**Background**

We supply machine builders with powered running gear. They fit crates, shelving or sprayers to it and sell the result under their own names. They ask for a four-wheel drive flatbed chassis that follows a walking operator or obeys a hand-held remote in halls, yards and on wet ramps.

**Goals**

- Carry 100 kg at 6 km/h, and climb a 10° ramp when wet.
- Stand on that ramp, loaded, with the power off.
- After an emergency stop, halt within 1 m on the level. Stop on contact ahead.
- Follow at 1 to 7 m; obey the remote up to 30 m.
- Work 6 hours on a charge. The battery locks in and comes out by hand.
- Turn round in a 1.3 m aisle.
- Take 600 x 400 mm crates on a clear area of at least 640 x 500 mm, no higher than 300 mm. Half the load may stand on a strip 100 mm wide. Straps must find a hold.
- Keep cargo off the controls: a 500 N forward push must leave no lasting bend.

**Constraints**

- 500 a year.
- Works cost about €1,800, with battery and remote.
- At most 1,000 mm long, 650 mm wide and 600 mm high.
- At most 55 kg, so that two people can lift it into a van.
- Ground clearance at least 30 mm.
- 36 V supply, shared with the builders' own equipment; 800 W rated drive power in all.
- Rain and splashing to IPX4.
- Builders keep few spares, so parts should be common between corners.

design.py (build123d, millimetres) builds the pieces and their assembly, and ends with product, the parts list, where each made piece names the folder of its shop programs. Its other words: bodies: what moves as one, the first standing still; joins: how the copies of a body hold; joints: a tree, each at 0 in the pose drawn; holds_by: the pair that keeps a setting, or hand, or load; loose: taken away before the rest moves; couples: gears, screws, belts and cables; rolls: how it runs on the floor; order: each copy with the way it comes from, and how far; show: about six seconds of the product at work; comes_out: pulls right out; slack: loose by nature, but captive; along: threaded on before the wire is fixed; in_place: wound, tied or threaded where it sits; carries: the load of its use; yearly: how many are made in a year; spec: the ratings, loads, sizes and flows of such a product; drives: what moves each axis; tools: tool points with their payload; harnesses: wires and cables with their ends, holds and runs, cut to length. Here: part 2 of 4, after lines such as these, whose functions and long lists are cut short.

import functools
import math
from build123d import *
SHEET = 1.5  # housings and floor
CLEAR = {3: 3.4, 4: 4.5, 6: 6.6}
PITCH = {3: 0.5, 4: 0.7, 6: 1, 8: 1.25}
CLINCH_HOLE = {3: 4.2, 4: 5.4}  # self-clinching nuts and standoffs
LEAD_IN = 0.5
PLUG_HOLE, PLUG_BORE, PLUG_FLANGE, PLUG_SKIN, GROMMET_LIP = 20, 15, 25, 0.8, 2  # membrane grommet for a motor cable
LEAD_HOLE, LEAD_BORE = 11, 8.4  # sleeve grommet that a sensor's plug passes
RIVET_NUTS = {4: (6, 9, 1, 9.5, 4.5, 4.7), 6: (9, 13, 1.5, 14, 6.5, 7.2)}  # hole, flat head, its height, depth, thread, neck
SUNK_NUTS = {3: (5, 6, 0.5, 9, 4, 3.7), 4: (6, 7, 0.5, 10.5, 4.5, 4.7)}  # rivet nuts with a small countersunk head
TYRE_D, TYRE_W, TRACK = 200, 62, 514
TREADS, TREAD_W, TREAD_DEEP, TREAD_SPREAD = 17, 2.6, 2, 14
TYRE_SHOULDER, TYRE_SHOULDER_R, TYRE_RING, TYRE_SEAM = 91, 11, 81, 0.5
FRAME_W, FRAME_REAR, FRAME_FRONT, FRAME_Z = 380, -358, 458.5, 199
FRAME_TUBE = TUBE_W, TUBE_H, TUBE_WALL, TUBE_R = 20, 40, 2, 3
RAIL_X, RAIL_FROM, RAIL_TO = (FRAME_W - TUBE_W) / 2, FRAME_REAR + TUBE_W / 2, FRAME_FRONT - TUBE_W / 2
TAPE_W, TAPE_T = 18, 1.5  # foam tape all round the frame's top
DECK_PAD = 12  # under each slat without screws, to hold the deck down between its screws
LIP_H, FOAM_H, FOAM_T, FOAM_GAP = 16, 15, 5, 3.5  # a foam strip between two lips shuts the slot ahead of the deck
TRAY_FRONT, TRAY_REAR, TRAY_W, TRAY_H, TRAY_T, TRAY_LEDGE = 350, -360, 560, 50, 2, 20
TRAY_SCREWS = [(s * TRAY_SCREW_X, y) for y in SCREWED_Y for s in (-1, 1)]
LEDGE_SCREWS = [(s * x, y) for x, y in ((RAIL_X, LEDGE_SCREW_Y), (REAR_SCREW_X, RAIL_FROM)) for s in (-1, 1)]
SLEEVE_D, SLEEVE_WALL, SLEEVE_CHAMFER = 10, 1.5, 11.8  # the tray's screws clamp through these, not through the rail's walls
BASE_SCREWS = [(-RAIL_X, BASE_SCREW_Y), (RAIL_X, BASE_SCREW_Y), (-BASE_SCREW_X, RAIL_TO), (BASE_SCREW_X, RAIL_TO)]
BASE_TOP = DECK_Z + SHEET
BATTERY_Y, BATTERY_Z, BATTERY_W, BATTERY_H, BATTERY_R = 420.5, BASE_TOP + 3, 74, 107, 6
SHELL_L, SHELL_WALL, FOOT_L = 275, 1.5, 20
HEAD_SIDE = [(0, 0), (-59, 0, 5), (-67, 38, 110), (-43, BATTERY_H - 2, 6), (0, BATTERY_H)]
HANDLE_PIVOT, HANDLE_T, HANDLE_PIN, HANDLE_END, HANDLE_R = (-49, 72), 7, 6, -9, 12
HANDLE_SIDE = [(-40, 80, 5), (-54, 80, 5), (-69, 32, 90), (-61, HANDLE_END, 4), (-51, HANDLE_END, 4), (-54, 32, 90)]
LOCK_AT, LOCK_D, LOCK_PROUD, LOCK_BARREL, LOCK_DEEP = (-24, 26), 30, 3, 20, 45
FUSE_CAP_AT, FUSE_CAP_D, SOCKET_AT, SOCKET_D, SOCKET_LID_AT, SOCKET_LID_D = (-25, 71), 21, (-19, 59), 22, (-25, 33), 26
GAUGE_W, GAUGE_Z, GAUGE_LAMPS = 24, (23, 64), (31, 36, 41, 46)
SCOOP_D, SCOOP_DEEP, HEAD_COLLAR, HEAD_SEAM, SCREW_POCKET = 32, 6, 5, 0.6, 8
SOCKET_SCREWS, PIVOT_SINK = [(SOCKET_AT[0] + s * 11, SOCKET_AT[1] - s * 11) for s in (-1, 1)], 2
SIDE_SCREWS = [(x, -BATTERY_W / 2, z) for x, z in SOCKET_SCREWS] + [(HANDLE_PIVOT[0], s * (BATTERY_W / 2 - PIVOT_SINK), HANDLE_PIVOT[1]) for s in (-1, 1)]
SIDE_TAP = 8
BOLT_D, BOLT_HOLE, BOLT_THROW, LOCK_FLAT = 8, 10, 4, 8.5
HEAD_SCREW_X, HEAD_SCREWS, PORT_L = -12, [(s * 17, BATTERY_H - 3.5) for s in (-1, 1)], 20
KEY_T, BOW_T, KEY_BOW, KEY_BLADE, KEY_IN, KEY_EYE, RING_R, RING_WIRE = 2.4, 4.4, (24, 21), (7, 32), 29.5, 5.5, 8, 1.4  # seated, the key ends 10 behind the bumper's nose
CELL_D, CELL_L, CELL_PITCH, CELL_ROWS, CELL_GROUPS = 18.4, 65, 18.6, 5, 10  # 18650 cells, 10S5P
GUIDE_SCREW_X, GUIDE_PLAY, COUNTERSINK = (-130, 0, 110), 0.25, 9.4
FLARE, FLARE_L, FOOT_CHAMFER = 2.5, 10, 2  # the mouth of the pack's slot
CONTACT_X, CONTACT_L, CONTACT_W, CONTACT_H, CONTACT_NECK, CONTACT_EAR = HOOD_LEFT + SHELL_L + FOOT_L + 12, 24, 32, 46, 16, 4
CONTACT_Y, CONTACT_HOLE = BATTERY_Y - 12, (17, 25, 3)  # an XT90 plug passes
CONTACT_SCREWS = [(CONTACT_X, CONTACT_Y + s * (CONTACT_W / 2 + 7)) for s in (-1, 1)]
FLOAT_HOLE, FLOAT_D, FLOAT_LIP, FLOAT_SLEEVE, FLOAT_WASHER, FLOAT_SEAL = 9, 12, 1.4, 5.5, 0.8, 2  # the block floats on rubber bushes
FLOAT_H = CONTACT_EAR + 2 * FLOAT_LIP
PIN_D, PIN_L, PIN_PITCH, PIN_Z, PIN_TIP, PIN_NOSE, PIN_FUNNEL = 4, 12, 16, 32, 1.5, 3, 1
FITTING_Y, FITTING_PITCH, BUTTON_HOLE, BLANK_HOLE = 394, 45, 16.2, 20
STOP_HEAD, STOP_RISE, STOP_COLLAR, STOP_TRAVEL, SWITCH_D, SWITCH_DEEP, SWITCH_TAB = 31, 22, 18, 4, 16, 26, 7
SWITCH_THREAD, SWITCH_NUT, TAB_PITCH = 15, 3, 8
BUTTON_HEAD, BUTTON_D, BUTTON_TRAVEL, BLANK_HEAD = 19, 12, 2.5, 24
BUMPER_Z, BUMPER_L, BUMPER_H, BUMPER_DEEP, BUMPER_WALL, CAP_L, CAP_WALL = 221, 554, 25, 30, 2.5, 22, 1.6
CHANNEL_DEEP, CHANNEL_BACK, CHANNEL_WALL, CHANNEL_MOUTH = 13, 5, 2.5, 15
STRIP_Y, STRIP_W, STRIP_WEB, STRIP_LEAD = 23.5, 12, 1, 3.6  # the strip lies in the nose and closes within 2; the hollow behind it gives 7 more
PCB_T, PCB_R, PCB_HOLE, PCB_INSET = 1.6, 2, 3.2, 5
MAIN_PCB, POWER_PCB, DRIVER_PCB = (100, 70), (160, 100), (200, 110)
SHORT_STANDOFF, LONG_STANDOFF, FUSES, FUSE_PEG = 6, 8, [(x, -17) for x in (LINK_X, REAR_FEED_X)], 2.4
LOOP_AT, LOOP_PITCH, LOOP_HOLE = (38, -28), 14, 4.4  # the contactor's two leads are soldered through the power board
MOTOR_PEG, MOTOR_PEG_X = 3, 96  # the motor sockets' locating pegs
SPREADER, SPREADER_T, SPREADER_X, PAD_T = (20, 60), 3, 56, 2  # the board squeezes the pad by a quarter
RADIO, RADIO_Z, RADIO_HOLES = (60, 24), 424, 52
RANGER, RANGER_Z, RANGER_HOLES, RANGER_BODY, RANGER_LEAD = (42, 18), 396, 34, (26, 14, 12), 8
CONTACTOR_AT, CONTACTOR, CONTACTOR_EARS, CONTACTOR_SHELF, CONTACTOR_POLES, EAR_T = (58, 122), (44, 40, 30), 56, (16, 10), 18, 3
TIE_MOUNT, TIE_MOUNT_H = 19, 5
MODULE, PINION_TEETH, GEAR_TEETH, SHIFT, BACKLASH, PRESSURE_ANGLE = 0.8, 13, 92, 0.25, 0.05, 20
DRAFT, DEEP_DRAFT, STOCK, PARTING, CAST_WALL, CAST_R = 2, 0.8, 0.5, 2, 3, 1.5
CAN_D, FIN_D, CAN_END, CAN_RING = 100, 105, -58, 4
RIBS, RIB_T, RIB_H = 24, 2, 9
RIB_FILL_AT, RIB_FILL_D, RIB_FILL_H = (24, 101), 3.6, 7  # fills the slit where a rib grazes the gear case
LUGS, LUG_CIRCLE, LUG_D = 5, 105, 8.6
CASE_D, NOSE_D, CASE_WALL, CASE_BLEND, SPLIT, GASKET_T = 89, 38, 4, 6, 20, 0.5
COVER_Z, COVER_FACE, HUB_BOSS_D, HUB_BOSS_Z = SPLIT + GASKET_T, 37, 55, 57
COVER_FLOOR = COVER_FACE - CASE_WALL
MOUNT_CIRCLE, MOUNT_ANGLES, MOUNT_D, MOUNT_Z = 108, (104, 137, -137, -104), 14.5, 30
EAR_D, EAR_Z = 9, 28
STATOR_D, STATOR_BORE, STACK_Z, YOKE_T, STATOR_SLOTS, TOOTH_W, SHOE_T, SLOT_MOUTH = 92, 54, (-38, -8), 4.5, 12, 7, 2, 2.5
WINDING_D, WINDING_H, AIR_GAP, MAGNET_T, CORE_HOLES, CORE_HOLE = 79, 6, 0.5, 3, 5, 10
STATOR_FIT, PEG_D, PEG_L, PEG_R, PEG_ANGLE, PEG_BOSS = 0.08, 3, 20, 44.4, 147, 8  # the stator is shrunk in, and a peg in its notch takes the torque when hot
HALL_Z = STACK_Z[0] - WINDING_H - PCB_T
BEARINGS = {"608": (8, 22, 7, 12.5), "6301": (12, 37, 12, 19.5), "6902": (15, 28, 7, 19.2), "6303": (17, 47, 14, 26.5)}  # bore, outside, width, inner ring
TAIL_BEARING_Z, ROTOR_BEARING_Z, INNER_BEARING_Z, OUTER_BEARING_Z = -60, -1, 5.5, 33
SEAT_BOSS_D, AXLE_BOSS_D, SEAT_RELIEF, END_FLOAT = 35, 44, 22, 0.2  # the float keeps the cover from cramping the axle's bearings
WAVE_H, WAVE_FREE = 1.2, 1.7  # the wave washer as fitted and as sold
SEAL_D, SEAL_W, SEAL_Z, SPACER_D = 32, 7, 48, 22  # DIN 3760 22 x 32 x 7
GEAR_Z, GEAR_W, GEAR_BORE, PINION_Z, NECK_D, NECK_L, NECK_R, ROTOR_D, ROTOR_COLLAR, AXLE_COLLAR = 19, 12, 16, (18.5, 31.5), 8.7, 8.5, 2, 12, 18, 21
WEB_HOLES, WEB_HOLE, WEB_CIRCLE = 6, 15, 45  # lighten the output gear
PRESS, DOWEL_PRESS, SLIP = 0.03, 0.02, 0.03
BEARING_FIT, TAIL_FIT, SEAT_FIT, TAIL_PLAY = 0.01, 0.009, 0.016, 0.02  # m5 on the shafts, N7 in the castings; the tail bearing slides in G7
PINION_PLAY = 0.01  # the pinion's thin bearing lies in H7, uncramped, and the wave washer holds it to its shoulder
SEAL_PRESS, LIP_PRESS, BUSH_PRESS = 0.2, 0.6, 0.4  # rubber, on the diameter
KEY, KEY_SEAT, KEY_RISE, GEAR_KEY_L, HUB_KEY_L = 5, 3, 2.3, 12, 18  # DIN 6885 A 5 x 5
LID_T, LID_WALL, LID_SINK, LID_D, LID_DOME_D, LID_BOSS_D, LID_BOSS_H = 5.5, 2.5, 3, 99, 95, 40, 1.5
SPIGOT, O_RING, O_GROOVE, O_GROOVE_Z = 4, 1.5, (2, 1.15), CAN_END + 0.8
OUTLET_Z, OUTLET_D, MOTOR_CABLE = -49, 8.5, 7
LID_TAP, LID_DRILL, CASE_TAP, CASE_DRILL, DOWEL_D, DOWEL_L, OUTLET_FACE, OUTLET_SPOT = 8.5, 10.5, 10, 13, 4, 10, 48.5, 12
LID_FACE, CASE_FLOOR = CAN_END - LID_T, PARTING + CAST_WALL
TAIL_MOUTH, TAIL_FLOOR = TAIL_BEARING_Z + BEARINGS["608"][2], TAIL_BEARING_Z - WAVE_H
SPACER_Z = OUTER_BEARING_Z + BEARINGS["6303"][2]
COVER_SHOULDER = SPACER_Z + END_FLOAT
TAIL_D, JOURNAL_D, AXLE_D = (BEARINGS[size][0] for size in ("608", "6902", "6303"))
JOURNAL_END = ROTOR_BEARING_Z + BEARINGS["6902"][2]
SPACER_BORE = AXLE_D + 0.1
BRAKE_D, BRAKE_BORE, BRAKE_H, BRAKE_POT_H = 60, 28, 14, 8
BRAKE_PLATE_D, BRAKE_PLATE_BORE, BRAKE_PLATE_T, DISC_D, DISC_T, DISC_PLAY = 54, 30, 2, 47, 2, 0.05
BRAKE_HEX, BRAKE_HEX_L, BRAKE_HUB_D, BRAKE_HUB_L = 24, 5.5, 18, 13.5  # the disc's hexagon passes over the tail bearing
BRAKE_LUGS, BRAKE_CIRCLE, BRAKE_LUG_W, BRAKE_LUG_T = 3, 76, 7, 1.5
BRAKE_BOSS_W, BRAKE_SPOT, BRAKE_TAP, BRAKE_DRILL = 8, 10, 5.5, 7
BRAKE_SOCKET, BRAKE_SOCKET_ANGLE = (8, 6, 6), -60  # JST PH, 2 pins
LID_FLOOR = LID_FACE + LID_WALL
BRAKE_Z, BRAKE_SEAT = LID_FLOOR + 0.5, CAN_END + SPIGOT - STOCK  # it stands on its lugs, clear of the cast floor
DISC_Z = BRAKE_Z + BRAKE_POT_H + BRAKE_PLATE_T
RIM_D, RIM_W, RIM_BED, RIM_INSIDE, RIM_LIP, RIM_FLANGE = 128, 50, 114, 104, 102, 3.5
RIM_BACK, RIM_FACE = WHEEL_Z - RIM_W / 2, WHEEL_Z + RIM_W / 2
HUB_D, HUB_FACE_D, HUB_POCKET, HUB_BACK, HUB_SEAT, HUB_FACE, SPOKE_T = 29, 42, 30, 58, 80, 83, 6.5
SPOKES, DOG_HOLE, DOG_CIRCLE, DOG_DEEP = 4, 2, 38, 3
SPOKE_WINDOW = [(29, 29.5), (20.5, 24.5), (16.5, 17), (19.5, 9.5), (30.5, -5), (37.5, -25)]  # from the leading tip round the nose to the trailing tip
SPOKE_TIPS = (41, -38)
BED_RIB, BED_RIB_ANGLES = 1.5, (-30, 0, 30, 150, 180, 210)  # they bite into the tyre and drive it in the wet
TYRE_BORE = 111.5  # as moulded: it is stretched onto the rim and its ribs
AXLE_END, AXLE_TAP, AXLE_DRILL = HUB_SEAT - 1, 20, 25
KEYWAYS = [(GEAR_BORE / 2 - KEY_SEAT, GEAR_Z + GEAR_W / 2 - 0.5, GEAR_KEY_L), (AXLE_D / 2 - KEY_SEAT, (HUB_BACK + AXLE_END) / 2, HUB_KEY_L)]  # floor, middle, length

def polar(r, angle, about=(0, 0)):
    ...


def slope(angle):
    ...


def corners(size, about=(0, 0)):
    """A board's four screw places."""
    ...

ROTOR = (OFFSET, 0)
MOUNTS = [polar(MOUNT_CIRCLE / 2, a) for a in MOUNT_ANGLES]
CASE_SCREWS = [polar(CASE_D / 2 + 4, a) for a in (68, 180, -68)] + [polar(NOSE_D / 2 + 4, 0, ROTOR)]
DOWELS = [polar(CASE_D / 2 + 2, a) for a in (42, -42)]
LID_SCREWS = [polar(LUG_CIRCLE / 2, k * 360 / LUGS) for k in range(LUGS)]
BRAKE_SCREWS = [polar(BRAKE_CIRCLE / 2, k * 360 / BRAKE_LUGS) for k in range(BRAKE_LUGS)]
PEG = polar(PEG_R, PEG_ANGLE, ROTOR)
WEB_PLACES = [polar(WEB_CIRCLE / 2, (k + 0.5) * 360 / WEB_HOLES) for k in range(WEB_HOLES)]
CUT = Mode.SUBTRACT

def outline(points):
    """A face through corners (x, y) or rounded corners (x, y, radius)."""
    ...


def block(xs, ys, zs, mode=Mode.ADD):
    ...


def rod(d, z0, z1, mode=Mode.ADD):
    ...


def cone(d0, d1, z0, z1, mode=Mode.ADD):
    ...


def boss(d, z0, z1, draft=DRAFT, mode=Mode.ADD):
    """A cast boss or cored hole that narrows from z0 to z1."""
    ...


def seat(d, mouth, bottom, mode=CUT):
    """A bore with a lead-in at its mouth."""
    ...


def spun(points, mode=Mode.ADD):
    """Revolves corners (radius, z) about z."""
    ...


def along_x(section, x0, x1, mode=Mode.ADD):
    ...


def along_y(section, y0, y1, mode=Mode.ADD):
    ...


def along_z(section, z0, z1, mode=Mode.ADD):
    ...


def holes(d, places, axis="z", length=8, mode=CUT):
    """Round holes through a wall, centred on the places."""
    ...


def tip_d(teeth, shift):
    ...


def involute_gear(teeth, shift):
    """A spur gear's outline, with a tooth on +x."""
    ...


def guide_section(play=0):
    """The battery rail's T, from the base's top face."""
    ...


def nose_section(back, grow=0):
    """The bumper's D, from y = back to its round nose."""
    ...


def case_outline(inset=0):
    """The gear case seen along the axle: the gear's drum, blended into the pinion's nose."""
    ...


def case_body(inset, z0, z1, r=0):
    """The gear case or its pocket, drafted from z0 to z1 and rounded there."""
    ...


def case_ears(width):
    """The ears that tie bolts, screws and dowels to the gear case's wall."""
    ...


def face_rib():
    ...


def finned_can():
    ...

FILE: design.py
def ribbed_gear_case():
    _, seat_d, seat_w, _ = BEARINGS["6301"]
    top, floor = SPLIT + STOCK, CASE_FLOOR
    with BuildPart() as case:
        add(case_body(0, PARTING, top))
        with Locations(*MOUNTS):
            boss(MOUNT_D, PARTING, top)
            boss(MOUNT_D, PARTING, -STOCK)
        extrude(Plane.XY.offset(PARTING) * case_ears(EAR_D), top - PARTING, taper=DRAFT)
        with Locations(*[Pos(ROTOR) * Rot(0, 0, (k + 0.5) * 360 / RIBS) for k in range(-RIBS // 3, RIBS // 3)]):
            add(face_rib())
        with Locations(*[polar(RIB_FILL_AT[0], s * RIB_FILL_AT[1], ROTOR) for s in (-1, 1)]):
            boss(RIB_FILL_D, PARTING, PARTING + RIB_FILL_H)
        add(case_body(CASE_WALL, top, floor, CAST_R), mode=CUT)
        with Locations(*MOUNTS):
            boss(CLEAR[6] - STOCK, top, PARTING + 1, mode=CUT)
        boss(AXLE_BOSS_D, floor - 1, INNER_BEARING_Z + seat_w)
        boss(seat_d - STOCK, INNER_BEARING_Z + seat_w, INNER_BEARING_Z + STOCK, mode=CUT)
        with Locations(ROTOR):
            boss(SEAT_BOSS_D, floor - 1, JOURNAL_END + 2.5)
    return case.part


@functools.cache
def motor_housing_casting():
    with BuildPart() as casting:
        add(ribbed_gear_case())
        with Locations(ROTOR):
            add(finned_can())
            boss(BEARINGS["6902"][1] - STOCK, ROTOR_BEARING_Z, JOURNAL_END - STOCK, mode=CUT)
        with Locations(PEG):
            boss(PEG_BOSS, ROTOR_BEARING_Z, STACK_Z[1] + STOCK)
    return casting.part


def motor_housing_cuts():
    """What the mill takes off the casting."""
    _, seat_d, seat_w, _ = BEARINGS["6301"]
    with BuildPart() as cuts:
        rod(2 * CASE_D, SPLIT, SPLIT + 2 * STOCK)
        seat(seat_d - SEAT_FIT, INNER_BEARING_Z + seat_w, INNER_BEARING_Z, Mode.ADD)
        rod(SEAT_RELIEF, INNER_BEARING_Z, INNER_BEARING_Z - 1)
        with Locations(ROTOR):
            rod(2 * CASE_D, CAN_END - 2 * STOCK, CAN_END)
            seat(STATOR_D, CAN_END, STACK_Z[1], Mode.ADD)
            seat(BEARINGS["6902"][1] + PINION_PLAY, ROTOR_BEARING_Z, JOURNAL_END, Mode.ADD)
            rod(SEAT_RELIEF, ROTOR_BEARING_Z, SPLIT)
            with Locations(*LID_SCREWS):
                rod(3, CAN_END, CAN_END + LID_TAP)
                rod(3 - PITCH[3], CAN_END, CAN_END + LID_DRILL)
            holes(OUTLET_D, [(-CAN_D / 2, 0, OUTLET_Z)], "x", 16, Mode.ADD)
            holes(OUTLET_SPOT, [(-OUTLET_FACE - 4, 0, OUTLET_Z)], "x", 8, Mode.ADD)
        with Locations(*MOUNTS):
            rod(MOUNT_D + 1, -2 * STOCK, 0)
            rod(CLEAR[6], 0, SPLIT)
        with Locations(*CASE_SCREWS):
            rod(4, SPLIT, SPLIT - CASE_TAP)
            rod(4 - PITCH[4], SPLIT, SPLIT - CASE_DRILL)
        with Locations(*DOWELS):
            rod(DOWEL_D - DOWEL_PRESS, SPLIT, SPLIT - DOWEL_L / 2)
            rod(DOWEL_D - 0.2, SPLIT, SPLIT - DOWEL_L / 2 - 1)
        with Locations(PEG):
            rod(PEG_D - DOWEL_PRESS, CASE_FLOOR + 1, STACK_Z[1] - 1)
    return cuts.part


def make_motor_housing():
    with BuildPart() as housing:
        add(motor_housing_casting())
        add(motor_housing_cuts(), mode=CUT)
    return housing.part


@functools.cache
def gear_cover_casting():
    seat_d, low = BEARINGS["6303"][1], COVER_Z - STOCK
    with BuildPart() as casting:
        add(case_body(0.5, low, COVER_FACE, 2.5))
        with Locations(*MOUNTS):
            boss(MOUNT_D - 1, low, MOUNT_Z)
        extrude(Plane.XY.offset(low) * case_ears(EAR_D - 0.5), EAR_Z - low, taper=DRAFT)
        boss(HUB_BOSS_D, COVER_FACE, HUB_BOSS_Z)
        add(case_body(CASE_WALL, low, COVER_FLOOR, CAST_R), mode=CUT)
        with Locations(*MOUNTS):
            boss(CLEAR[6] - STOCK, low, MOUNT_Z - 2, mode=CUT)
        boss(seat_d - STOCK, COVER_FLOOR, COVER_SHOULDER - STOCK, DRAFT - 0.5, CUT)
        boss(SEAL_D - STOCK, COVER_SHOULDER - STOCK, SEAL_Z + SEAL_W - STOCK, mode=CUT)
    return casting.part


def make_gear_cover():
    with BuildPart() as cover:
        add(gear_cover_casting())
        split(bisect_by=Plane.XY.offset(COVER_Z), keep=Keep.TOP)
        seat(BEARINGS["6303"][1] - SEAT_FIT, COVER_FLOOR, COVER_SHOULDER)
        seat(SEAL_D, COVER_SHOULDER, SEAL_Z + SEAL_W)
        rod(SPACER_D + 2, SEAL_Z, HUB_BOSS_Z, CUT)
        for d, places in ((CLEAR[6], MOUNTS), (CLEAR[4], CASE_SCREWS), (DOWEL_D + SLIP, DOWELS)):
            with Locations(*places):
                rod(d, COVER_Z, COVER_FACE, CUT)
    return cover.part


def make_gasket():
    with BuildPart() as gasket:
        with BuildSketch():
            add(case_outline(0.5))
            with Locations(*MOUNTS):
                Circle(MOUNT_D / 2 - 0.5)
            add(case_ears(EAR_D - 0.5))
            add(case_outline(CASE_WALL), mode=CUT)
        extrude(amount=GASKET_T)
        holes(CLEAR[6], MOUNTS)
        holes(CLEAR[4], CASE_SCREWS + DOWELS)
    return gasket.part


@functools.cache
def end_cover_casting():
    seat_d = BEARINGS["608"][1]
    face, floor = CAN_END + STOCK, LID_FLOOR
    with BuildPart() as casting:
        boss(LID_DOME_D, face, LID_FACE)
        fillet(casting.edges().group_by(Axis.Z)[0], 2)
        with BuildSketch(Plane.XY.offset(face)):
            Circle(LID_D / 2)
            with PolarLocations(LUG_CIRCLE / 2 - 2.5, LUGS):
                SlotCenterToCenter(5, LUG_D - 1)
        extrude(amount=LID_FACE + LID_SINK - face, taper=DRAFT)
        boss(LID_BOSS_D, LID_FACE, LID_FACE - LID_BOSS_H, 30)
        boss(LID_BOSS_D - 8, LID_FACE - LID_BOSS_H, LID_FACE - LID_BOSS_H + 0.6, 30, CUT)
        boss(STATOR_D + 2 * STOCK + 0.2, face, CAN_END + SPIGOT)
        boss(STATOR_D - 7, CAN_END + SPIGOT, floor, 2 * DRAFT, CUT)
        with BuildSketch(Plane.XY.offset(floor)):
            with PolarLocations(BRAKE_CIRCLE / 2, BRAKE_LUGS):  # the brake's bosses, tied to the wall
                Circle(BRAKE_BOSS_W / 2)
                Rectangle(2 * CAST_WALL, BRAKE_BOSS_W, align=(Align.MIN, Align.CENTER))
        extrude(amount=CAN_END + SPIGOT - floor, taper=2 * DRAFT)
        boss(seat_d + 7, floor, TAIL_MOUTH)
        boss(seat_d - STOCK, TAIL_MOUTH, TAIL_FLOOR + STOCK, mode=CUT)
    return casting.part


def make_end_cover():
    r, pilot, groove, (wide, deep) = STATOR_D / 2 - SLIP, BRAKE_BORE / 2 - SLIP, O_GROOVE_Z, O_GROOVE
    with BuildPart() as cover:
        add(end_cover_casting())
        spun([(r, CAN_END), (FIN_D, CAN_END), (FIN_D, CAN_END + SPIGOT), (r - 0.3, CAN_END + SPIGOT), (r, CAN_END + SPIGOT - 0.3),
              (r, groove + wide), (STATOR_D / 2 - deep, groove + wide), (STATOR_D / 2 - deep, groove), (r, groove)], CUT)
        seat(BEARINGS["608"][1] + TAIL_PLAY, TAIL_MOUTH, TAIL_FLOOR)
        with Locations(*LID_SCREWS):
            rod(CLEAR[3], LID_FACE, CAN_END, CUT)
        spun([(pilot, LID_FLOOR), (pilot + 2 * STOCK, LID_FLOOR), (pilot + 2 * STOCK, TAIL_MOUTH), (pilot - LEAD_IN, TAIL_MOUTH), (pilot, TAIL_MOUTH - LEAD_IN)], CUT)  # centres the brake
        with Locations(*BRAKE_SCREWS):
            rod(BRAKE_SPOT, BRAKE_SEAT, TAIL_MOUTH, CUT)
            rod(3, BRAKE_SEAT, BRAKE_SEAT - BRAKE_TAP, CUT)
            rod(3 - PITCH[3], BRAKE_SEAT, BRAKE_SEAT - BRAKE_DRILL, CUT)
    return cover.part


def rotor_profile():
    """Radius and z of the rotor shaft, from the tail to the pinion's blank."""
    tail, core, journal, tip = (TAIL_D + TAIL_FIT) / 2, (ROTOR_D + PRESS) / 2, (JOURNAL_D + BEARING_FIT) / 2, tip_d(PINION_TEETH, SHIFT) / 2
    end, collar = PINION_Z[0] - NECK_L, ROTOR_COLLAR / 2
    return [(tail - LEAD_IN, TAIL_BEARING_Z), (tail, TAIL_BEARING_Z + LEAD_IN), (tail, TAIL_MOUTH), (core - LEAD_IN, TAIL_MOUTH), (core, TAIL_MOUTH + LEAD_IN), (core, STACK_Z[1]),
            (collar, STACK_Z[1]), (collar, ROTOR_BEARING_Z), (journal, ROTOR_BEARING_Z), (journal, JOURNAL_END - LEAD_IN), (journal - LEAD_IN, JOURNAL_END), (journal - LEAD_IN, end), (NECK_D / 2, end), (NECK_D / 2, PINION_Z[0]), (tip, PINION_Z[0]), (tip, PINION_Z[1])]


def make_rotor_shaft():
    *steps, root, neck, _, _ = rotor_profile()
    with BuildPart() as shaft:
        spun([(0, TAIL_BEARING_Z), *steps, (*root, NECK_R), neck, (0, PINION_Z[0])])
        along_z(involute_gear(PINION_TEETH, SHIFT), *PINION_Z)  # hobbed with 0.008 of crown and drawn straight
    return shaft.part


def make_output_gear():
    with BuildPart() as gear:
        along_z(involute_gear(GEAR_TEETH, -SHIFT), 0, GEAR_W)
        seat(GEAR_BORE, GEAR_W, 0)
        holes(WEB_HOLE, WEB_PLACES, length=2 * GEAR_W)
        block((0, GEAR_BORE / 2 + KEY_RISE), (-KEY / 2, KEY / 2), (0, GEAR_W), CUT)
    return gear.part


def axle_profile():
    inner, gear, outer, hub = (BEARINGS["6301"][0] + BEARING_FIT) / 2, (GEAR_BORE + PRESS) / 2, (AXLE_D + BEARING_FIT) / 2, (AXLE_D - SLIP) / 2
    step, collar = INNER_BEARING_Z + BEARINGS["6301"][2], AXLE_COLLAR / 2
    return [(inner - LEAD_IN, INNER_BEARING_Z), (inner, INNER_BEARING_Z + LEAD_IN), (inner, step), (gear - LEAD_IN, step), (gear, step + LEAD_IN), (gear, GEAR_Z + GEAR_W), (collar, GEAR_Z + GEAR_W),
            (collar, OUTER_BEARING_Z), (outer, OUTER_BEARING_Z), (outer, SPACER_Z - 1), (hub, SPACER_Z), (hub, AXLE_END - LEAD_IN), (hub - LEAD_IN, AXLE_END)]


def make_axle():
    with BuildPart() as axle:
        spun([(0, INNER_BEARING_Z), *axle_profile(), (0, AXLE_END)])
        rod(8, AXLE_END, AXLE_END - AXLE_TAP, CUT)
        rod(6.8, AXLE_END, AXLE_END - AXLE_DRILL, CUT)
        for floor, z, length in KEYWAYS:
            with BuildSketch(Plane.YZ.offset(floor)):
                with Locations((0, z)):
                    SlotOverall(length, KEY, rotation=90)
            extrude(amount=KEY, mode=CUT)
    return axle.part


def make_hub_spacer():
    long, r = HUB_BACK - SPACER_Z, SPACER_D / 2
    with BuildPart() as spacer:
        spun([(0, 0), (r - LEAD_IN, 0), (r, 3 * LEAD_IN), (r, long), (0, long)])  # the long chamfer leads into the seal
        seat(SPACER_BORE, 0, long)
    return spacer.part


def spoke_window():
    lead, trail = (polar(RIM_LIP / 2, a) for a in SPOKE_TIPS)
    with BuildSketch() as window:
        with BuildLine():
            ThreePointArc(lead, *SPOKE_WINDOW[0:2])
            ThreePointArc(*SPOKE_WINDOW[1:4])
            back = ThreePointArc(*SPOKE_WINDOW[3:6])
            TangentArc(SPOKE_WINDOW[5], trail, tangent=back % 1)
            ThreePointArc(trail, (RIM_LIP / 2, 0), lead)
        make_face()
        for tip in (lead, trail):
            fillet(window.vertices().sort_by_distance((*tip, 0))[0], 1.5)
    return window.sketch


def rim_sections():
    """Radius and z of the cast rim: the show face from the axis out, the tyre bed, and the back from the flange in."""
    r, bed, face, lean = RIM_D / 2, RIM_BED / 2, RIM_FACE + STOCK, slope(DRAFT)
    show = [(0, HUB_SEAT + STOCK), (HUB_POCKET / 2 - STOCK - 0.2, HUB_SEAT + STOCK), (HUB_POCKET / 2 - STOCK, HUB_FACE), (HUB_FACE_D / 2, HUB_FACE),
            (RIM_LIP / 2 + 0.5, RIM_FACE - 0.5), (RIM_LIP / 2 + 1.5, face), (r - 0.3, face)]
    tyre_bed = [(r, RIM_FACE - RIM_FLANGE), (bed, RIM_FACE - RIM_FLANGE - 1), (bed, RIM_BACK + RIM_FLANGE + 1), (r, RIM_BACK + RIM_FLANGE)]
    back = [(r - 0.3, RIM_BACK), (RIM_INSIDE / 2 + RIM_W * slope(1), RIM_BACK), (RIM_INSIDE / 2, RIM_FACE - SPOKE_T), (HUB_FACE_D / 2, HUB_FACE - SPOKE_T), (HUB_D / 2 + 2.5, HUB_SEAT - SPOKE_T + 1),
            (HUB_D / 2 + (HUB_SEAT - HUB_BACK) * lean, HUB_SEAT - SPOKE_T - 1), (HUB_D / 2, HUB_BACK - STOCK), (AXLE_D / 2 - STOCK, HUB_BACK - STOCK), (AXLE_D / 2 - 2.5 * STOCK, HUB_SEAT - 2), (0, HUB_SEAT - 2)]
    return show, tyre_bed, back


@functools.cache
def rim_casting():
    with BuildPart() as casting:
        spun([p for section in rim_sections() for p in section])
        with BuildSketch(Plane.XY.offset(RIM_FACE + STOCK)):
            with PolarLocations(0, SPOKES):
                add(spoke_window())
        extrude(amount=HUB_SEAT - SPOKE_T - RIM_FACE, taper=DRAFT, mode=CUT)
        with BuildSketch(Plane.XY.offset(RIM_BACK + RIM_FLANGE)):
            with Locations(*[Rot(0, 0, a) * Pos(RIM_BED / 2 - 0.5, 0) for a in BED_RIB_ANGLES]):
                RegularPolygon(BED_RIB + 0.5, 4)
        extrude(amount=RIM_W - 2 * RIM_FLANGE)
    return casting.part


def make_rim():
    with BuildPart() as rim:
        add(rim_casting())
        split(bisect_by=Plane.XY.offset(RIM_FACE), keep=Keep.BOTTOM)
        rod(HUB_POCKET, HUB_SEAT, RIM_FACE, CUT)
        rod(HUB_D + 2, RIM_BACK, HUB_BACK, CUT)
        seat(AXLE_D, HUB_BACK, HUB_SEAT)
        block((0, AXLE_D / 2 + KEY_RISE), (-KEY / 2, KEY / 2), (HUB_BACK, HUB_SEAT), CUT)
        with PolarLocations(DOG_CIRCLE / 2, 2):
            rod(DOG_HOLE, HUB_FACE, HUB_FACE - DOG_DEEP, CUT)
    return rim.part


# ---------------------------------------------------------------- Boards
def bare_board(size):
    with BuildPart() as board:
        with BuildSketch():
            RectangleRounded(*size, PCB_R)
        extrude(amount=PCB_T)
        holes(PCB_HOLE, corners(size))
    return board.part


def make_main_board():
    return bare_board(MAIN_PCB)


def make_power_board():
    with BuildPart() as board:
        add(bare_board(POWER_PCB))
        holes(FUSE_PEG, FUSES)
        holes(LOOP_HOLE, [(LOOP_AT[0] + s * LOOP_PITCH / 2, LOOP_AT[1]) for s in (-1, 1)])
    return board.part


def make_driver_board():
    with BuildPart() as board:
        add(bare_board(DRIVER_PCB))
        holes(MOTOR_PEG, [(s * MOTOR_PEG_X, 0) for s in (-1, 1)])
    return board.part


def make_heat_spreader():
    with BuildPart() as spreader:
        with BuildSketch():
            RectangleRounded(*SPREADER, 2)
        extrude(amount=SPREADER_T)
    return spreader.part


# ---------------------------------------------------------------- Bought: fasteners
HEADS = {("ISO7380", 3): (5.7, 1.65, 2), ("ISO7380", 4): (7.6, 2.2, 2.5), ("ISO7380", 6): (10.5, 3.3, 4), ("ISO4762", 4): (7, 4, 3), ("ISO4762", 6): (10, 6, 5),
         ("ISO7045", 3): (5.6, 2.4, 3), ("ISO10642", 4): (8.96, 2.48, 2.5), ("ISO4017", 8): (15, 5.3, 13)}  # across, high, drive


def make_screw(standard, d, length):
    across, high, drive = HEADS[standard, d]
    r, tip = across / 2, 0.6 * PITCH[d]
    head = {"ISO7380": [(d / 2, 0), (r, 0), (r, 0.2 * high), (0.8 * r, 0.7 * high, r / 2), (0.42 * r, high), (0, high)],
            "ISO7045": [(d / 2, 0), (r, 0), (r, high, 0.55 * high), (0, high)],
            "ISO4762": [(d / 2, 0), (r, 0), (r, high, 0.1 * d), (0, high)],
            "ISO4017": [(d / 2, 0), (r, 0), (r, high - 0.8), (drive / 2 - 0.2, high), (0, high)],
            "ISO10642": [(d / 2, -high), (r, 0), (0, 0)]}[standard]
    top = head[-1][1]
    with BuildPart() as screw:
        spun([(0, -length), (d / 2 - tip, -length), (d / 2, tip - length), *head])
        with BuildSketch(Plane.XY.offset(top)):
            if standard == "ISO7045":
                Rectangle(0.9 * drive, 0.7)
                Rectangle(0.7, 0.9 * drive)
            else:
                RegularPolygon(drive / 2, 6, major_radius=False)
        if standard == "ISO4017":
            extrude(amount=-length - high, mode=Mode.INTERSECT)
        else:
            extrude(amount=-0.6 * high, mode=CUT)
    return screw.part


def make_lock_nut():
    with BuildPart() as nut:
        with BuildSketch():
            RegularPolygon(5, 6, major_radius=False)
        extrude(amount=5.2)
        cone(9.4, 8, 5.2, 7)
        rod(6, 0, 7, CUT)
    return nut.part


def make_sleeve(d, bore, length):
    with BuildPart() as sleeve:
        rod(d, 0, length)
        rod(bore, 0, length, CUT)
    return sleeve.part


def make_clinch_nut(d):
    across, high = {3: (6.3, 1.5), 4: (7.9, 2)}[d]
    with BuildPart() as nut:
        rod(across, 0, high)
        rod(CLINCH_HOLE[d], -0.9, 0)
        rod(d, -0.9, high, CUT)
    return nut.part


def make_rivet_nut(d, sizes):
    # drawn before its neck is folded
    hole, head, high, deep, threaded, neck = sizes[d]
    with BuildPart() as nut:
        rod(hole, 0, deep)
        if sizes is SUNK_NUTS:
            cone(head, hole, 0, high)
        else:
            rod(head, -high, 0)
        rod(d, 0, deep, CUT)
        rod(neck, -high, deep - threaded, CUT)
    return nut.part


def make_dowel(d, length):
    with BuildPart() as dowel:
        rod(d, 0, length)
        chamfer(dowel.edges().filter_by(GeomType.CIRCLE), d / 10)
    return dowel.part


def make_parallel_key(length):
    with BuildPart() as key:
        with BuildSketch():
            SlotOverall(length, KEY)
        extrude(amount=KEY)
        chamfer(key.edges().group_by(Axis.Z)[0] + key.edges().group_by(Axis.Z)[-1], 0.3)
    return key.part

# ---------------------------------------------------------------- Bought: drive
def make_inner_ring(size):
    bore, _, width, ring = BEARINGS[size]
    return make_sleeve(ring, bore, width)


def make_outer_ring(size):
    _, outside, width, ring = BEARINGS[size]
    with BuildPart() as outer:
        rod(outside, 0, width)
        chamfer(outer.edges().filter_by(GeomType.CIRCLE), 0.3)
        rod(ring + 0.6, 0, width, CUT)
    return outer.part


def make_wave_washer():
    outside, bore, t = 21.6, 17.8, 0.3
    wave = (WAVE_FREE - t) / 2
    rims = [Edge.make_spline([(*polar(d / 2, a), wave + polar(wave, 3 * a)[0]) for a in range(0, 360, 10)], periodic=True) for d in (bore, outside)]
    with BuildPart() as washer:
        extrude(Face.make_surface_from_curves(*rims), amount=t, dir=(0, 0, 1))
    return washer.part


def make_shaft_seal():
    r, out, w = (SPACER_D - LIP_PRESS) / 2, (SEAL_D + SEAL_PRESS) / 2, SEAL_W
    with BuildPart() as seal:
        spun([(out - 0.4, w), (out, w - 0.7), (out, 0), (out - 1.4, 0), (out - 1.4, w - 2), (r + 2.2, w - 2), (r + 2.6, 0.4), (r + 1.6, 0.4), (r, 2), (r + 1.5, w)])
    return seal.part


def make_o_ring():
    with BuildPart() as ring:
        Torus(STATOR_D / 2 - O_GROOVE[1] + O_RING / 2, O_RING / 2)
    return ring.part


def stator_slots():
    with BuildSketch() as slots:
        Circle(STATOR_D / 2 - YOKE_T)
        Circle(STATOR_BORE / 2 + SHOE_T, mode=CUT)
        with PolarLocations(STATOR_D / 3, STATOR_SLOTS):
            Rectangle(STATOR_D / 3, TOOTH_W, mode=CUT)
    return slots.sketch


def make_stator_core():
    with BuildPart() as core:
        with BuildSketch(Plane.XY.offset(STACK_Z[0])):
            Circle((STATOR_D + STATOR_FIT) / 2)
            Circle(STATOR_BORE / 2, mode=CUT)
            add(stator_slots(), mode=CUT)
            with PolarLocations(STATOR_BORE / 2, STATOR_SLOTS, 180 / STATOR_SLOTS):
                Rectangle(3 * SHOE_T, SLOT_MOUTH, mode=CUT)
            with PolarLocations(PEG_R + 1, 1, PEG_ANGLE):
                SlotCenterToCenter(2.4, PEG_D + 0.1, mode=CUT)
        extrude(amount=STACK_Z[1] - STACK_Z[0])
    return core.part


def make_stator_winding():
    inner, outer = STATOR_BORE / 2 + SHOE_T + 0.5, WINDING_D / 2
    with BuildPart() as winding:
        for z, way in zip(STACK_Z, (-1, 1)):
            spun([(inner, z), (outer, z), (outer, z + way * WINDING_H, 2), (inner, z + way * WINDING_H, 2)])
        along_z(stator_slots(), *STACK_Z)
    return winding.part


def make_hall_board():
    """Rides on the winding, so that the commutation doesn't depend on how the stator sits."""
    r = STATOR_BORE / 2 + 0.5
    with BuildPart() as board:
        rod(WINDING_D, HALL_Z, HALL_Z + PCB_T)
        rod(2 * r, HALL_Z, HALL_Z + PCB_T, CUT)
        with PolarLocations(0, 3, 180 / STATOR_SLOTS):
            block((r, r + 1.5), (-1.2, 1.2), (HALL_Z + PCB_T, STACK_Z[0] + 3))  # a sensor in a slot's mouth
    return board.part


def make_rotor_core():
    d = STATOR_BORE - 2 * (AIR_GAP + MAGNET_T)
    with BuildPart() as core:
        with BuildSketch(Plane.XY.offset(STACK_Z[0])):
            Circle(d / 2)
            Circle(ROTOR_D / 2, mode=CUT)
            with PolarLocations((d + ROTOR_D) / 4, CORE_HOLES):
                Circle(CORE_HOLE / 2, mode=CUT)
        extrude(amount=STACK_Z[1] - STACK_Z[0])
    return core.part


def make_rotor_magnet():
    with BuildPart() as magnet:
        rod(STATOR_BORE - 2 * AIR_GAP, *STACK_Z)
        rod(STATOR_BORE - 2 * (AIR_GAP + MAGNET_T), *STACK_Z, CUT)
    return magnet.part


def make_brake_body():
    bore, r, hole, plate, room = BRAKE_BORE / 2, BRAKE_D / 2, BRAKE_PLATE_BORE / 2, BRAKE_PLATE_D / 2, DISC_D / 2 + 1
    pole, top, low, high = BRAKE_Z + BRAKE_POT_H, BRAKE_Z + BRAKE_H, DISC_Z - DISC_PLAY, DISC_Z + DISC_T + DISC_PLAY
    wide, deep, thick = BRAKE_SOCKET
    with BuildPart() as body:
        spun([(bore, BRAKE_Z + LEAD_IN), (bore + LEAD_IN, BRAKE_Z), (r, BRAKE_Z), (r, pole, 0.4), (plate, pole), (plate, top, 1),
              (hole, top), (hole, high), (room, high), (room, low), (hole, low), (hole, pole), (bore, pole)])
        with BuildSketch(Plane.XY.offset(BRAKE_SEAT)):
            with PolarLocations(r, BRAKE_LUGS):
                SlotCenterToCenter(BRAKE_CIRCLE - BRAKE_D, BRAKE_LUG_W)
            with Locations(*BRAKE_SCREWS):
                Circle(CLEAR[3] / 2, mode=CUT)
        extrude(amount=BRAKE_LUG_T)
        with Locations(Rot(0, 0, BRAKE_SOCKET_ANGLE) * Pos(r, 0, BRAKE_Z + BRAKE_POT_H / 2)):
            block((-1, wide), (0, deep), (-thick / 2, thick / 2))
    return body.part


def make_brake_disc():
    """Floats along the hub's hexagon, so the springs put no thrust on the rotor's bearings."""
    with BuildPart() as disc:
        with BuildSketch(Plane.XY.offset(DISC_Z)):
            Circle(DISC_D / 2)
            RegularPolygon(BRAKE_HEX / 2 + DISC_PLAY, 6, major_radius=False, mode=CUT)
        extrude(amount=DISC_T)
    return disc.part


def make_brake_hub():
    """Pressed onto the rotor's seat, up to the core."""
    core, nose = STACK_Z[0], STACK_Z[0] - BRAKE_HUB_L
    with BuildPart() as hub:
        with BuildSketch(Plane.XY.offset(nose)):
            RegularPolygon(BRAKE_HEX / 2, 6, major_radius=False)
        extrude(amount=BRAKE_HEX_L)
        chamfer(hub.edges().group_by(Axis.Z)[0], 2 * LEAD_IN)
        rod(BRAKE_HUB_D, nose, core)
        seat(ROTOR_D, core, nose)
    return hub.part


def make_cable_bush():
    r, neck, flange = MOTOR_CABLE / 2, (OUTLET_D + BUSH_PRESS) / 2, OUTLET_SPOT / 2 - 0.2
    with BuildPart() as bush:
        spun([(r, -4.2), (neck - 0.5, -4.2), (neck + 0.4, -2.8), (neck, -2.8), (neck, 0), (flange, 0), (flange, 4, 1.5), (r, 4)])
    return bush.part


def tyre_body(inset=0):
    half, crown = TYRE_W / 2 - inset / 4, TYRE_D / 2 - inset
    with BuildPart() as body:
        with BuildSketch(Plane.XZ) as section:
            with BuildLine():
                ThreePointArc((TYRE_SHOULDER - inset, -half), (crown, 0), (TYRE_SHOULDER - inset, half))
                Polyline((TYRE_SHOULDER - inset, half), (TYRE_BORE / 2, half), (TYRE_BORE / 2, -half), (TYRE_SHOULDER - inset, -half))
            make_face()
            fillet(section.vertices().group_by(Axis.X)[-1], TYRE_SHOULDER_R)
        revolve(axis=Axis.Z)
    return body.part


def make_tyre():
    half, bed = TYRE_W / 2, RIM_W / 2 - RIM_FLANGE
    vee = outline([(-TREAD_SPREAD, half + 1), (0, -5, 2.8), (TREAD_SPREAD, half + 1), (TREAD_SPREAD - TREAD_W, half + 1), (0, 2, 0.6), (TREAD_W - TREAD_SPREAD, half + 1)])
    with BuildPart() as tyre:
        add(tyre_body())
        with BuildSketch(*[Rot(0, 0, (k + 0.5) * 180 / TREADS) * Rot(180 * k, 0, 0) * Plane.YZ.offset(TYRE_RING + 2).location for k in range(2 * TREADS)]):
            add(vee)
        extrude(amount=TYRE_D / 2 - TYRE_RING, mode=CUT)
        add(tyre_body(TREAD_DEEP))
        Torus(TYRE_D / 2, TYRE_SEAM, mode=CUT)  # the mould's seam
        for s in (-1, 1):  # the sidewall steps in at a ring and runs down to the bead
            spun([(r, s * z) for r, z in ((TYRE_RING, half), (TYRE_RING - 1, half - 1.2), (TYRE_RING - 3, half - 0.6), (RIM_D / 2 + 4, half - 2), (RIM_D / 2, RIM_W / 2), (RIM_D / 2, bed), (RIM_BED / 2, bed - 1), (TYRE_BORE / 2, bed - 2), (TYRE_BORE / 2, half))], CUT)
    return tyre.part


# ---------------------------------------------------------------- Bought: battery
def slot_section(grow=0):
    """The pack's T-slot. Its roof rests on the rail."""
    with BuildSketch() as section:
        with Locations((0, BASE_TOP - BATTERY_Z - GUIDE_PLAY)):
            add(guide_section(GUIDE_PLAY + grow))
    return section.sketch


def battery_section(inset=0, slot=True):
    with BuildSketch() as section:
        with Locations((0, BATTERY_H / 2)):
            RectangleRounded(BATTERY_W - 2 * inset, BATTERY_H - 2 * inset, BATTERY_R - inset)
        if slot:
            add(slot_section(inset), mode=CUT)
    return section.sketch


def make_battery_shell():
    end = SHELL_L + FOOT_L
    with BuildPart() as shell:
        along_x(battery_section(slot=False), 0, end)
        chamfer(shell.edges().group_by(Axis.X)[-1], FOOT_CHAMFER)
        along_x(slot_section(), 0, end, CUT)
        loft([Plane.YZ.offset(end - FLARE_L) * slot_section(), Plane.YZ.offset(end) * slot_section(FLARE)], ruled=True, mode=CUT)
        along_x(battery_section(SHELL_WALL), 0, SHELL_L, CUT)
        for d, mode in ((6.4, Mode.ADD), (3, CUT)):  # screw ports
            holes(d, [(PORT_L / 2, y, z) for y, z in HEAD_SCREWS], "x", PORT_L, mode)
        with Locations(*[Plane((end, CONTACT_Y - BATTERY_Y + s * PIN_PITCH / 2, BASE_TOP + FLOAT_LIP + PIN_Z - BATTERY_Z), z_dir=(-1, 0, 0)) for s in (-1, 1)]):
            rod(PIN_D + 0.1, 0, PIN_L + 1, CUT)
            cone(PIN_D + 2 * PIN_FUNNEL, PIN_D, 0, 2 * PIN_FUNNEL, CUT)
    return shell.part


def make_battery_head():
    half = BATTERY_W / 2
    with BuildPart() as head:
        along_y(outline(HEAD_SIDE), -half, half)
        along_x(battery_section(), -BATTERY_W, 0, Mode.INTERSECT)
        block((-38, 0), (10 - half, half - 10), (LOCK_AT[1] + 16, BATTERY_H - 14), CUT)
        for s in (-1, 1):
            block((-BATTERY_W, HANDLE_PIVOT[0] + 9), (s * (half - HANDLE_T - 0.3), s * half), (0, HANDLE_PIVOT[1] + 13), CUT)  # the handle folds in here
        holes(SCREW_POCKET, [(HEAD_SCREW_X - half, y, z) for y, z in HEAD_SCREWS], "x", BATTERY_W)
        holes(SCOOP_D, [(-HEAD_COLLAR - half, 0, BATTERY_H + SCOOP_D / 2 - SCOOP_DEEP)], "x", BATTERY_W)
        along_x(battery_section(-1, False) - battery_section(HEAD_SEAM, False), -HEAD_COLLAR - 1, -HEAD_COLLAR, CUT)
        holes(CLEAR[3], [(0, y, z) for y, z in HEAD_SCREWS], "x", BATTERY_W)
        holes(HANDLE_PIN, [(HANDLE_PIVOT[0], 0, HANDLE_PIVOT[1])], "y", BATTERY_W - 2 * PIVOT_SINK, Mode.ADD)
        holes(3, SIDE_SCREWS, "y", 2 * SIDE_TAP)
        for (x, z), d, s, proud in ((FUSE_CAP_AT, FUSE_CAP_D, 1, 1.5), (SOCKET_AT, SOCKET_D, -1, 1.5), (SOCKET_LID_AT, SOCKET_LID_D, -1, 3)):
            holes(d, [(x, s * half, z)], "y", 2 * proud, Mode.ADD)
        with BuildSketch(Plane.XZ.offset(-half - 0.5)):
            with Locations(FUSE_CAP_AT):  # the cap in its holder, with a cross for a coin
                Circle(FUSE_CAP_D / 2 - 2)
                Circle(FUSE_CAP_D / 2 - 3, mode=CUT)
                for angle in (0, 90):
                    Rectangle(FUSE_CAP_D / 2, 1.6, rotation=angle)
        extrude(amount=-1, mode=CUT)
        holes(SOCKET_D - 6, [(SOCKET_AT[0], -half, SOCKET_AT[1])], "y", 12)
        holes(2.4, [(x, 4 - half, z) for x, z in (polar(4, a, SOCKET_AT) for a in (30, 150, 270))], "y", 4, Mode.ADD)  # charging pins
        holes(LOCK_BARREL, [(LOCK_AT[0], half, LOCK_AT[1])], "y", 2 * LOCK_DEEP)
        block((LOCK_AT[0] + LOCK_FLAT, 0), (half - LOCK_DEEP, half), (LOCK_AT[1] - 6, LOCK_AT[1] + 6))
        holes(BOLT_D + 0.2, [(LOCK_AT[0], 0, 0)], "z", 2 * LOCK_AT[1])
        along_y(outline([(-60, GAUGE_Z[0]), (-64.5, GAUGE_Z[0]), (-66.5, 40, 30), (-59, GAUGE_Z[1]), (-55, GAUGE_Z[1])]), -GAUGE_W / 2, GAUGE_W / 2)  # charge gauge
        holes(8, [(-60, 0, GAUGE_Z[1] - 8)], "x", 6, Mode.ADD)
        for z in GAUGE_LAMPS:
            block((-BATTERY_W, -63), (-2, 2), (z - 1, z + 1), CUT)
    return head.part


def make_battery_handle():
    half = BATTERY_W / 2
    with BuildPart() as handle:
        along_y(outline(HANDLE_SIDE), -half, half)
        along_x(outline([(-half, HANDLE_END, HANDLE_R), (half, HANDLE_END, HANDLE_R), (half, BATTERY_H), (-half, BATTERY_H)]), -BATTERY_W, 0, Mode.INTERSECT)
        along_x(outline([(HANDLE_T - half, -0.5), (half - HANDLE_T, -0.5), (half - HANDLE_T, BATTERY_H), (HANDLE_T - half, BATTERY_H)]), -BATTERY_W, 0, CUT)
        holes(HANDLE_PIN + 0.2, [(HANDLE_PIVOT[0], 0, HANDLE_PIVOT[1])], "y", BATTERY_W)
    return handle.part


def make_battery_lock():
    """z out of the battery's front face."""
    with BuildPart() as lock:
        spun([(0, -LOCK_DEEP), (LOCK_BARREL / 2, -LOCK_DEEP), (LOCK_BARREL / 2, 0), (LOCK_D / 2, 0), (LOCK_D / 2, LOCK_PROUD, 2.5), (LOCK_BARREL / 2, LOCK_PROUD), (LOCK_BARREL / 2 - 1, LOCK_PROUD - 1), (0, LOCK_PROUD - 1)])
        block((-KEY_BLADE[0] / 2, KEY_BLADE[0] / 2), (-KEY_T / 2, KEY_T / 2), (-KEY_IN, LOCK_PROUD), CUT)
        block((LOCK_FLAT, LOCK_D), (-LOCK_D, LOCK_D), (-LOCK_DEEP, 0), CUT)
        holes(BOLT_D + 0.2, [(0, 0, -BATTERY_W / 2)], "y", LOCK_D)
    return lock.part


def make_lock_bolt():
    with BuildPart() as bolt:
        rod(BOLT_D, 0, LOCK_AT[1])
    return bolt.part


def make_key():
    """The eye lies on the origin, the blade points to -y."""
    (bow_w, bow_l), (blade_w, blade_l) = KEY_BOW, KEY_BLADE
    neck = KEY_EYE - bow_l
    bow = [(bow_w / 2, KEY_EYE - 1, 5), (bow_w / 2 - 2, neck, 4)]
    blade = [(blade_w / 2, neck), (blade_w / 2, neck - blade_l + 4), (1, neck - blade_l)]
    with BuildPart() as key:
        for right, t in ((bow, BOW_T), (blade, KEY_T)):
            along_z(outline(right + [(-x, *rest) for x, *rest in right[::-1]]), -t / 2, t / 2)
        holes(KEY_EYE, [(0, 0)])
    return key.part


def make_key_ring():
    with BuildPart() as ring:
        Torus(RING_R, RING_WIRE / 2)
    return ring.part


def make_cell_pack():
    long, high = CELL_GROUPS * CELL_PITCH, CELL_ROWS * CELL_PITCH
    with BuildPart() as pack:
        with BuildSketch(Plane.XZ):
            with GridLocations(CELL_PITCH, CELL_PITCH, CELL_GROUPS, CELL_ROWS):
                Circle(CELL_D / 2)
        extrude(amount=CELL_L / 2, both=True)
        for s in (-1, 1):  # holders with the welded nickel strips
            block((-long / 2, long / 2), (s * CELL_L / 2, s * (BATTERY_W / 2 - SHELL_WALL)), (4 - high / 2, high / 2 - 4))
        block((long / 2, long / 2 + PCB_T), (SHELL_WALL - BATTERY_W / 2, BATTERY_W / 2 - SHELL_WALL), (4 - high / 2, high / 2 - 4))  # protection board
        block((long / 2, long / 2 + 9), (-22, 22), (-30, 30))  # its switches under a heat plate
    return pack.part


def make_contact_block():
    ear = CONTACT_SCREWS[1][1] - CONTACT_Y + FLOAT_D / 2 + 1
    with BuildPart() as contact:
        block((-CONTACT_L / 2, CONTACT_L / 2), (-CONTACT_W / 2, CONTACT_W / 2), (0, CONTACT_H))
        block((-CONTACT_L / 2, CONTACT_L / 2), (-ear, ear), (0, CONTACT_EAR))
        rod(CONTACT_NECK, -FLOAT_LIP - SHEET, 0)
        with Locations(*[Plane((-CONTACT_L / 2, s * PIN_PITCH / 2, PIN_Z), z_dir=(-1, 0, 0)) for s in (-1, 1)]):
            rod(PIN_D, 0, PIN_L - PIN_NOSE)
            cone(PIN_D, PIN_TIP, PIN_L - PIN_NOSE, PIN_L)
        holes(FLOAT_HOLE, [(0, y - CONTACT_Y) for _, y in CONTACT_SCREWS])
    return contact.part


def make_contact_bush():
    with BuildPart() as bush:
        rod(FLOAT_HOLE, 0, FLOAT_H)
        for z in (0, FLOAT_H - FLOAT_LIP):
            rod(FLOAT_D, z, z + FLOAT_LIP)
        rod(FLOAT_SLEEVE, 0, FLOAT_H, CUT)
    return bush.part


def make_contact_sleeve():
    with BuildPart() as sleeve:
        rod(FLOAT_SLEEVE, 0, FLOAT_H)
        rod(FLOAT_D - 1, FLOAT_H, FLOAT_H + FLOAT_WASHER)
        rod(4.2, 0, FLOAT_H + FLOAT_WASHER, CUT)
    return sleeve.part


def make_contact_seal():
    with BuildPart() as seal:
        block((-CONTACT_L / 2, CONTACT_L / 2), (-CONTACT_W / 2, CONTACT_W / 2), (-FLOAT_SEAL, 0))
        rod(CONTACT_NECK, -FLOAT_SEAL, 0, CUT)
    return seal.part


# ---------------------------------------------------------------- Bought: controls, sensors and cable fittings
def switch_barrel():
    rod(SWITCH_D, -SWITCH_THREAD, 0)
    rod(SWITCH_D - 2, -SWITCH_DEEP, -SWITCH_THREAD)
    for x in (-TAB_PITCH / 2, TAB_PITCH / 2):
        block((x - 0.25, x + 0.25), (-1.4, 1.4), (-SWITCH_DEEP - SWITCH_TAB, -SWITCH_DEEP))


def make_stop_body():
    with BuildPart() as body:
        spun([(0, 0), (STOP_COLLAR / 2 + 1, 0), (STOP_COLLAR / 2 + 1, 1.5), (STOP_COLLAR / 2, 2.5), (STOP_COLLAR / 2, 2 * STOP_TRAVEL), (0, 2 * STOP_TRAVEL)])
        switch_barrel()
        rod(BUTTON_D + 0.2, -STOP_TRAVEL - 2, 2 * STOP_TRAVEL, CUT)
    return body.part


def make_stop_head():
    under = 3 * STOP_TRAVEL
    with BuildPart() as head:
        spun([(0, -2), (BUTTON_D / 2, -2), (BUTTON_D / 2, under), (STOP_COLLAR / 2 + 2, under), (STOP_HEAD / 2, under + 3, 2), (STOP_HEAD / 2, STOP_RISE - 1.5, 3), (STOP_HEAD / 5, STOP_RISE, 20), (0, STOP_RISE)])
    return head.part


def make_button_body():
    with BuildPart() as body:
        cone(BUTTON_HEAD, BUTTON_HEAD - 3, 0, 2)
        switch_barrel()
        rod(BUTTON_D + 0.2, -BUTTON_TRAVEL - 2, 2, CUT)
    return body.part


def make_button_cap():
    with BuildPart() as cap:
        spun([(0, -2), (BUTTON_D / 2, -2), (BUTTON_D / 2, 2.3, 0.3), (0, 2.3)])
    return cap.part


def make_switch_nut():
    with BuildPart() as nut:
        with BuildSketch(Plane.XY.offset(-SHEET)):
            RegularPolygon(SWITCH_D / 2 + 1, 6, major_radius=False)
            Circle(SWITCH_D / 2, mode=CUT)
        extrude(amount=-SWITCH_NUT)
    return nut.part


def make_blanking_plug():
    r = BLANK_HOLE / 2
    with BuildPart() as plug:
        spun([(0, 1.5), (BLANK_HEAD / 2, 1.2, 0.8), (BLANK_HEAD / 2, 0), (r, 0), (r, -SHEET), (r + 0.4, -SHEET - 0.4), (r - 0.5, -8.7), (r - 1.3, -8.7), (r - 1.3, 0), (0, 0)])
        with PolarLocations(0, 6):
            block((r - 2, r + 1), (-1, 1), (-8.7, -0.5), CUT)
    return plug.part


def make_floor_grommet():
    """Its skin is pierced smaller than the motor's cable."""
    cable, r, neck, out, low = (MOTOR_CABLE - BUSH_PRESS) / 2, PLUG_BORE / 2, PLUG_HOLE / 2, PLUG_FLANGE / 2, -SHEET - GROMMET_LIP
    with BuildPart() as grommet:
        spun([(r, GROMMET_LIP, 0.4), (out, GROMMET_LIP, 0.8), (out, 0), (neck, 0), (neck, -SHEET), (neck + 1.2, -SHEET), (neck + 1.2, -SHEET - 0.5), (neck - 0.3, low), (cable, low), (cable, low + PLUG_SKIN), (r, low + PLUG_SKIN)])
    return grommet.part


def make_foam_strip():
    with BuildPart() as strip:
        block((-FRAME_W / 2, FRAME_W / 2), (-FOAM_T, 0), (-FOAM_H, 0))
    return strip.part


def make_foam_tape():
    # four lengths, butted at the corners and drawn as one
    with BuildPart() as tape:
        for grow, mode in ((TAPE_W / 2, Mode.ADD), (-TAPE_W / 2, CUT)):
            block((-RAIL_X - grow, RAIL_X + grow), (RAIL_FROM - grow, RAIL_TO + grow), (0, TAPE_T), mode)
        holes(SLEEVE_D, TRAY_SCREWS)
        holes(RIVET_NUTS[4][1], LEDGE_SCREWS + BASE_SCREWS)
    return tape.part


def make_deck_pad():
    with BuildPart() as pad:
        cone(DECK_PAD, DECK_PAD - 1, 0, TRAY_T)
    return pad.part


def make_lead_sleeve():
    r, long = (LEAD_HOLE + BUSH_PRESS) / 2, CHANNEL_BACK + SHEET + TUBE_W + 2
    with BuildPart() as sleeve:
        spun([(LEAD_BORE / 2, 1.5), (r + 1.5, 1.5, 0.5), (r + 1.5, 0), (r, 0), (r, 1 - long), (r - 0.6, -long), (LEAD_BORE / 2, -long)])
    return sleeve.part


def make_tie_mount():
    with BuildPart() as mount:
        block((-TIE_MOUNT / 2, TIE_MOUNT / 2), (-TIE_MOUNT / 2, TIE_MOUNT / 2), (0, 1.5))
        block((-3, 3), (-5, 5), (0, TIE_MOUNT_H))
        block((-3, 3), (-2.5, 2.5), (1.5, TIE_MOUNT_H - 1.3), CUT)
    return mount.part


def make_thermal_pad():
    with BuildPart() as pad:
        with BuildSketch():
            RectangleRounded(*SPREADER, 2)
        extrude(amount=PAD_T)
    return pad.part


def make_contactor():
    (w, deep, high), (shelf, shelf_h) = CONTACTOR, CONTACTOR_SHELF
    with BuildPart() as contactor:
        block((-w / 2, w / 2), (-deep / 2, deep / 2), (0, high))
        fillet(contactor.edges().group_by(Axis.Z)[-1], 3)
        block((-CONTACTOR_EARS / 2 - 6, CONTACTOR_EARS / 2 + 6), (-7, 7), (0, EAR_T))
        block((-w / 2, w / 2), (deep / 2, deep / 2 + shelf), (0, shelf_h))
        with Locations(*[(s * CONTACTOR_POLES / 2, (deep + shelf) / 2, shelf_h) for s in (-1, 1)]):
            rod(5, 0, 1.2)
            rod(8.5, 1.2, 4.5)  # terminal screw
        holes(CLEAR[4], [(s * CONTACTOR_EARS / 2, 0) for s in (-1, 1)])
    return contactor.part


def make_radio():
    with BuildPart() as radio:
        block((-RADIO[0] / 2, RADIO[0] / 2), (-RADIO[1] / 2, RADIO[1] / 2), (0, PCB_T))
        block((-6, 6), (-8, 8), (PCB_T, PCB_T + 2.5))  # screening can
        for s in (-1, 1):
            block((s * 8, s * 16), (-6, 4), (PCB_T, PCB_T + 1.5))  # the pair of aerials gives the bearing
        holes(PCB_HOLE, [(s * RADIO_HOLES / 2, 0) for s in (-1, 1)])
    return radio.part


def make_range_finder():
    long, wide, high = RANGER_BODY
    with BuildPart() as ranger:
        block((-RANGER[0] / 2, RANGER[0] / 2), (-RANGER[1] / 2, RANGER[1] / 2), (0, PCB_T))
        with BuildSketch():
            SlotOverall(long, wide)
        extrude(amount=high)
        holes(9, [(s * 6, 0, high) for s in (-1, 1)], length=2)  # lenses
        holes(PCB_HOLE, [(s * RANGER_HOLES / 2, 0) for s in (-1, 1)])
    return ranger.part


def make_bumper_rubber():
    neck, lip = CHANNEL_MOUTH / 2, CHANNEL_DEEP - CHANNEL_WALL
    barb = [(CHANNEL_DEEP, neck), (lip, neck), (lip, neck + 0.8), (lip - 3, neck - 1), (lip - 3, neck - BUMPER_WALL), (CHANNEL_DEEP, neck - BUMPER_WALL)]
    with BuildPart() as rubber:
        with BuildSketch(Plane.YZ):
            add(nose_section(CHANNEL_DEEP))
            add(nose_section(CHANNEL_DEEP + BUMPER_WALL, -BUMPER_WALL), mode=CUT)
            with Locations((STRIP_Y - STRIP_WEB / 2, 0)):
                Rectangle(STRIP_WEB, BUMPER_H - 2 * BUMPER_WALL)
            for s in (-1, 1):
                add(outline([(y, s * z) for y, z in barb]))
        extrude(amount=BUMPER_L / 2, both=True)
        holes(STRIP_LEAD + 2, [(0, STRIP_Y / 2, 0)], "y", STRIP_Y)
    return rubber.part


def make_contact_strip():
    half = BUMPER_L / 2 - 5
    with BuildPart() as strip:
        along_x(nose_section(CHANNEL_DEEP, -BUMPER_WALL), -half, half)
        block((-half, half), (STRIP_Y, BUMPER_DEEP), (-STRIP_W / 2, STRIP_W / 2), Mode.INTERSECT)
    return strip.part


# ---------------------------------------------------------------- Places
RIGHT, LEFT, AHEAD, ASTERN, UP, DOWN = (1, 0, 0), (-1, 0, 0), (0, 1, 0), (0, -1, 0), (0, 0, 1), (0, 0, -1)
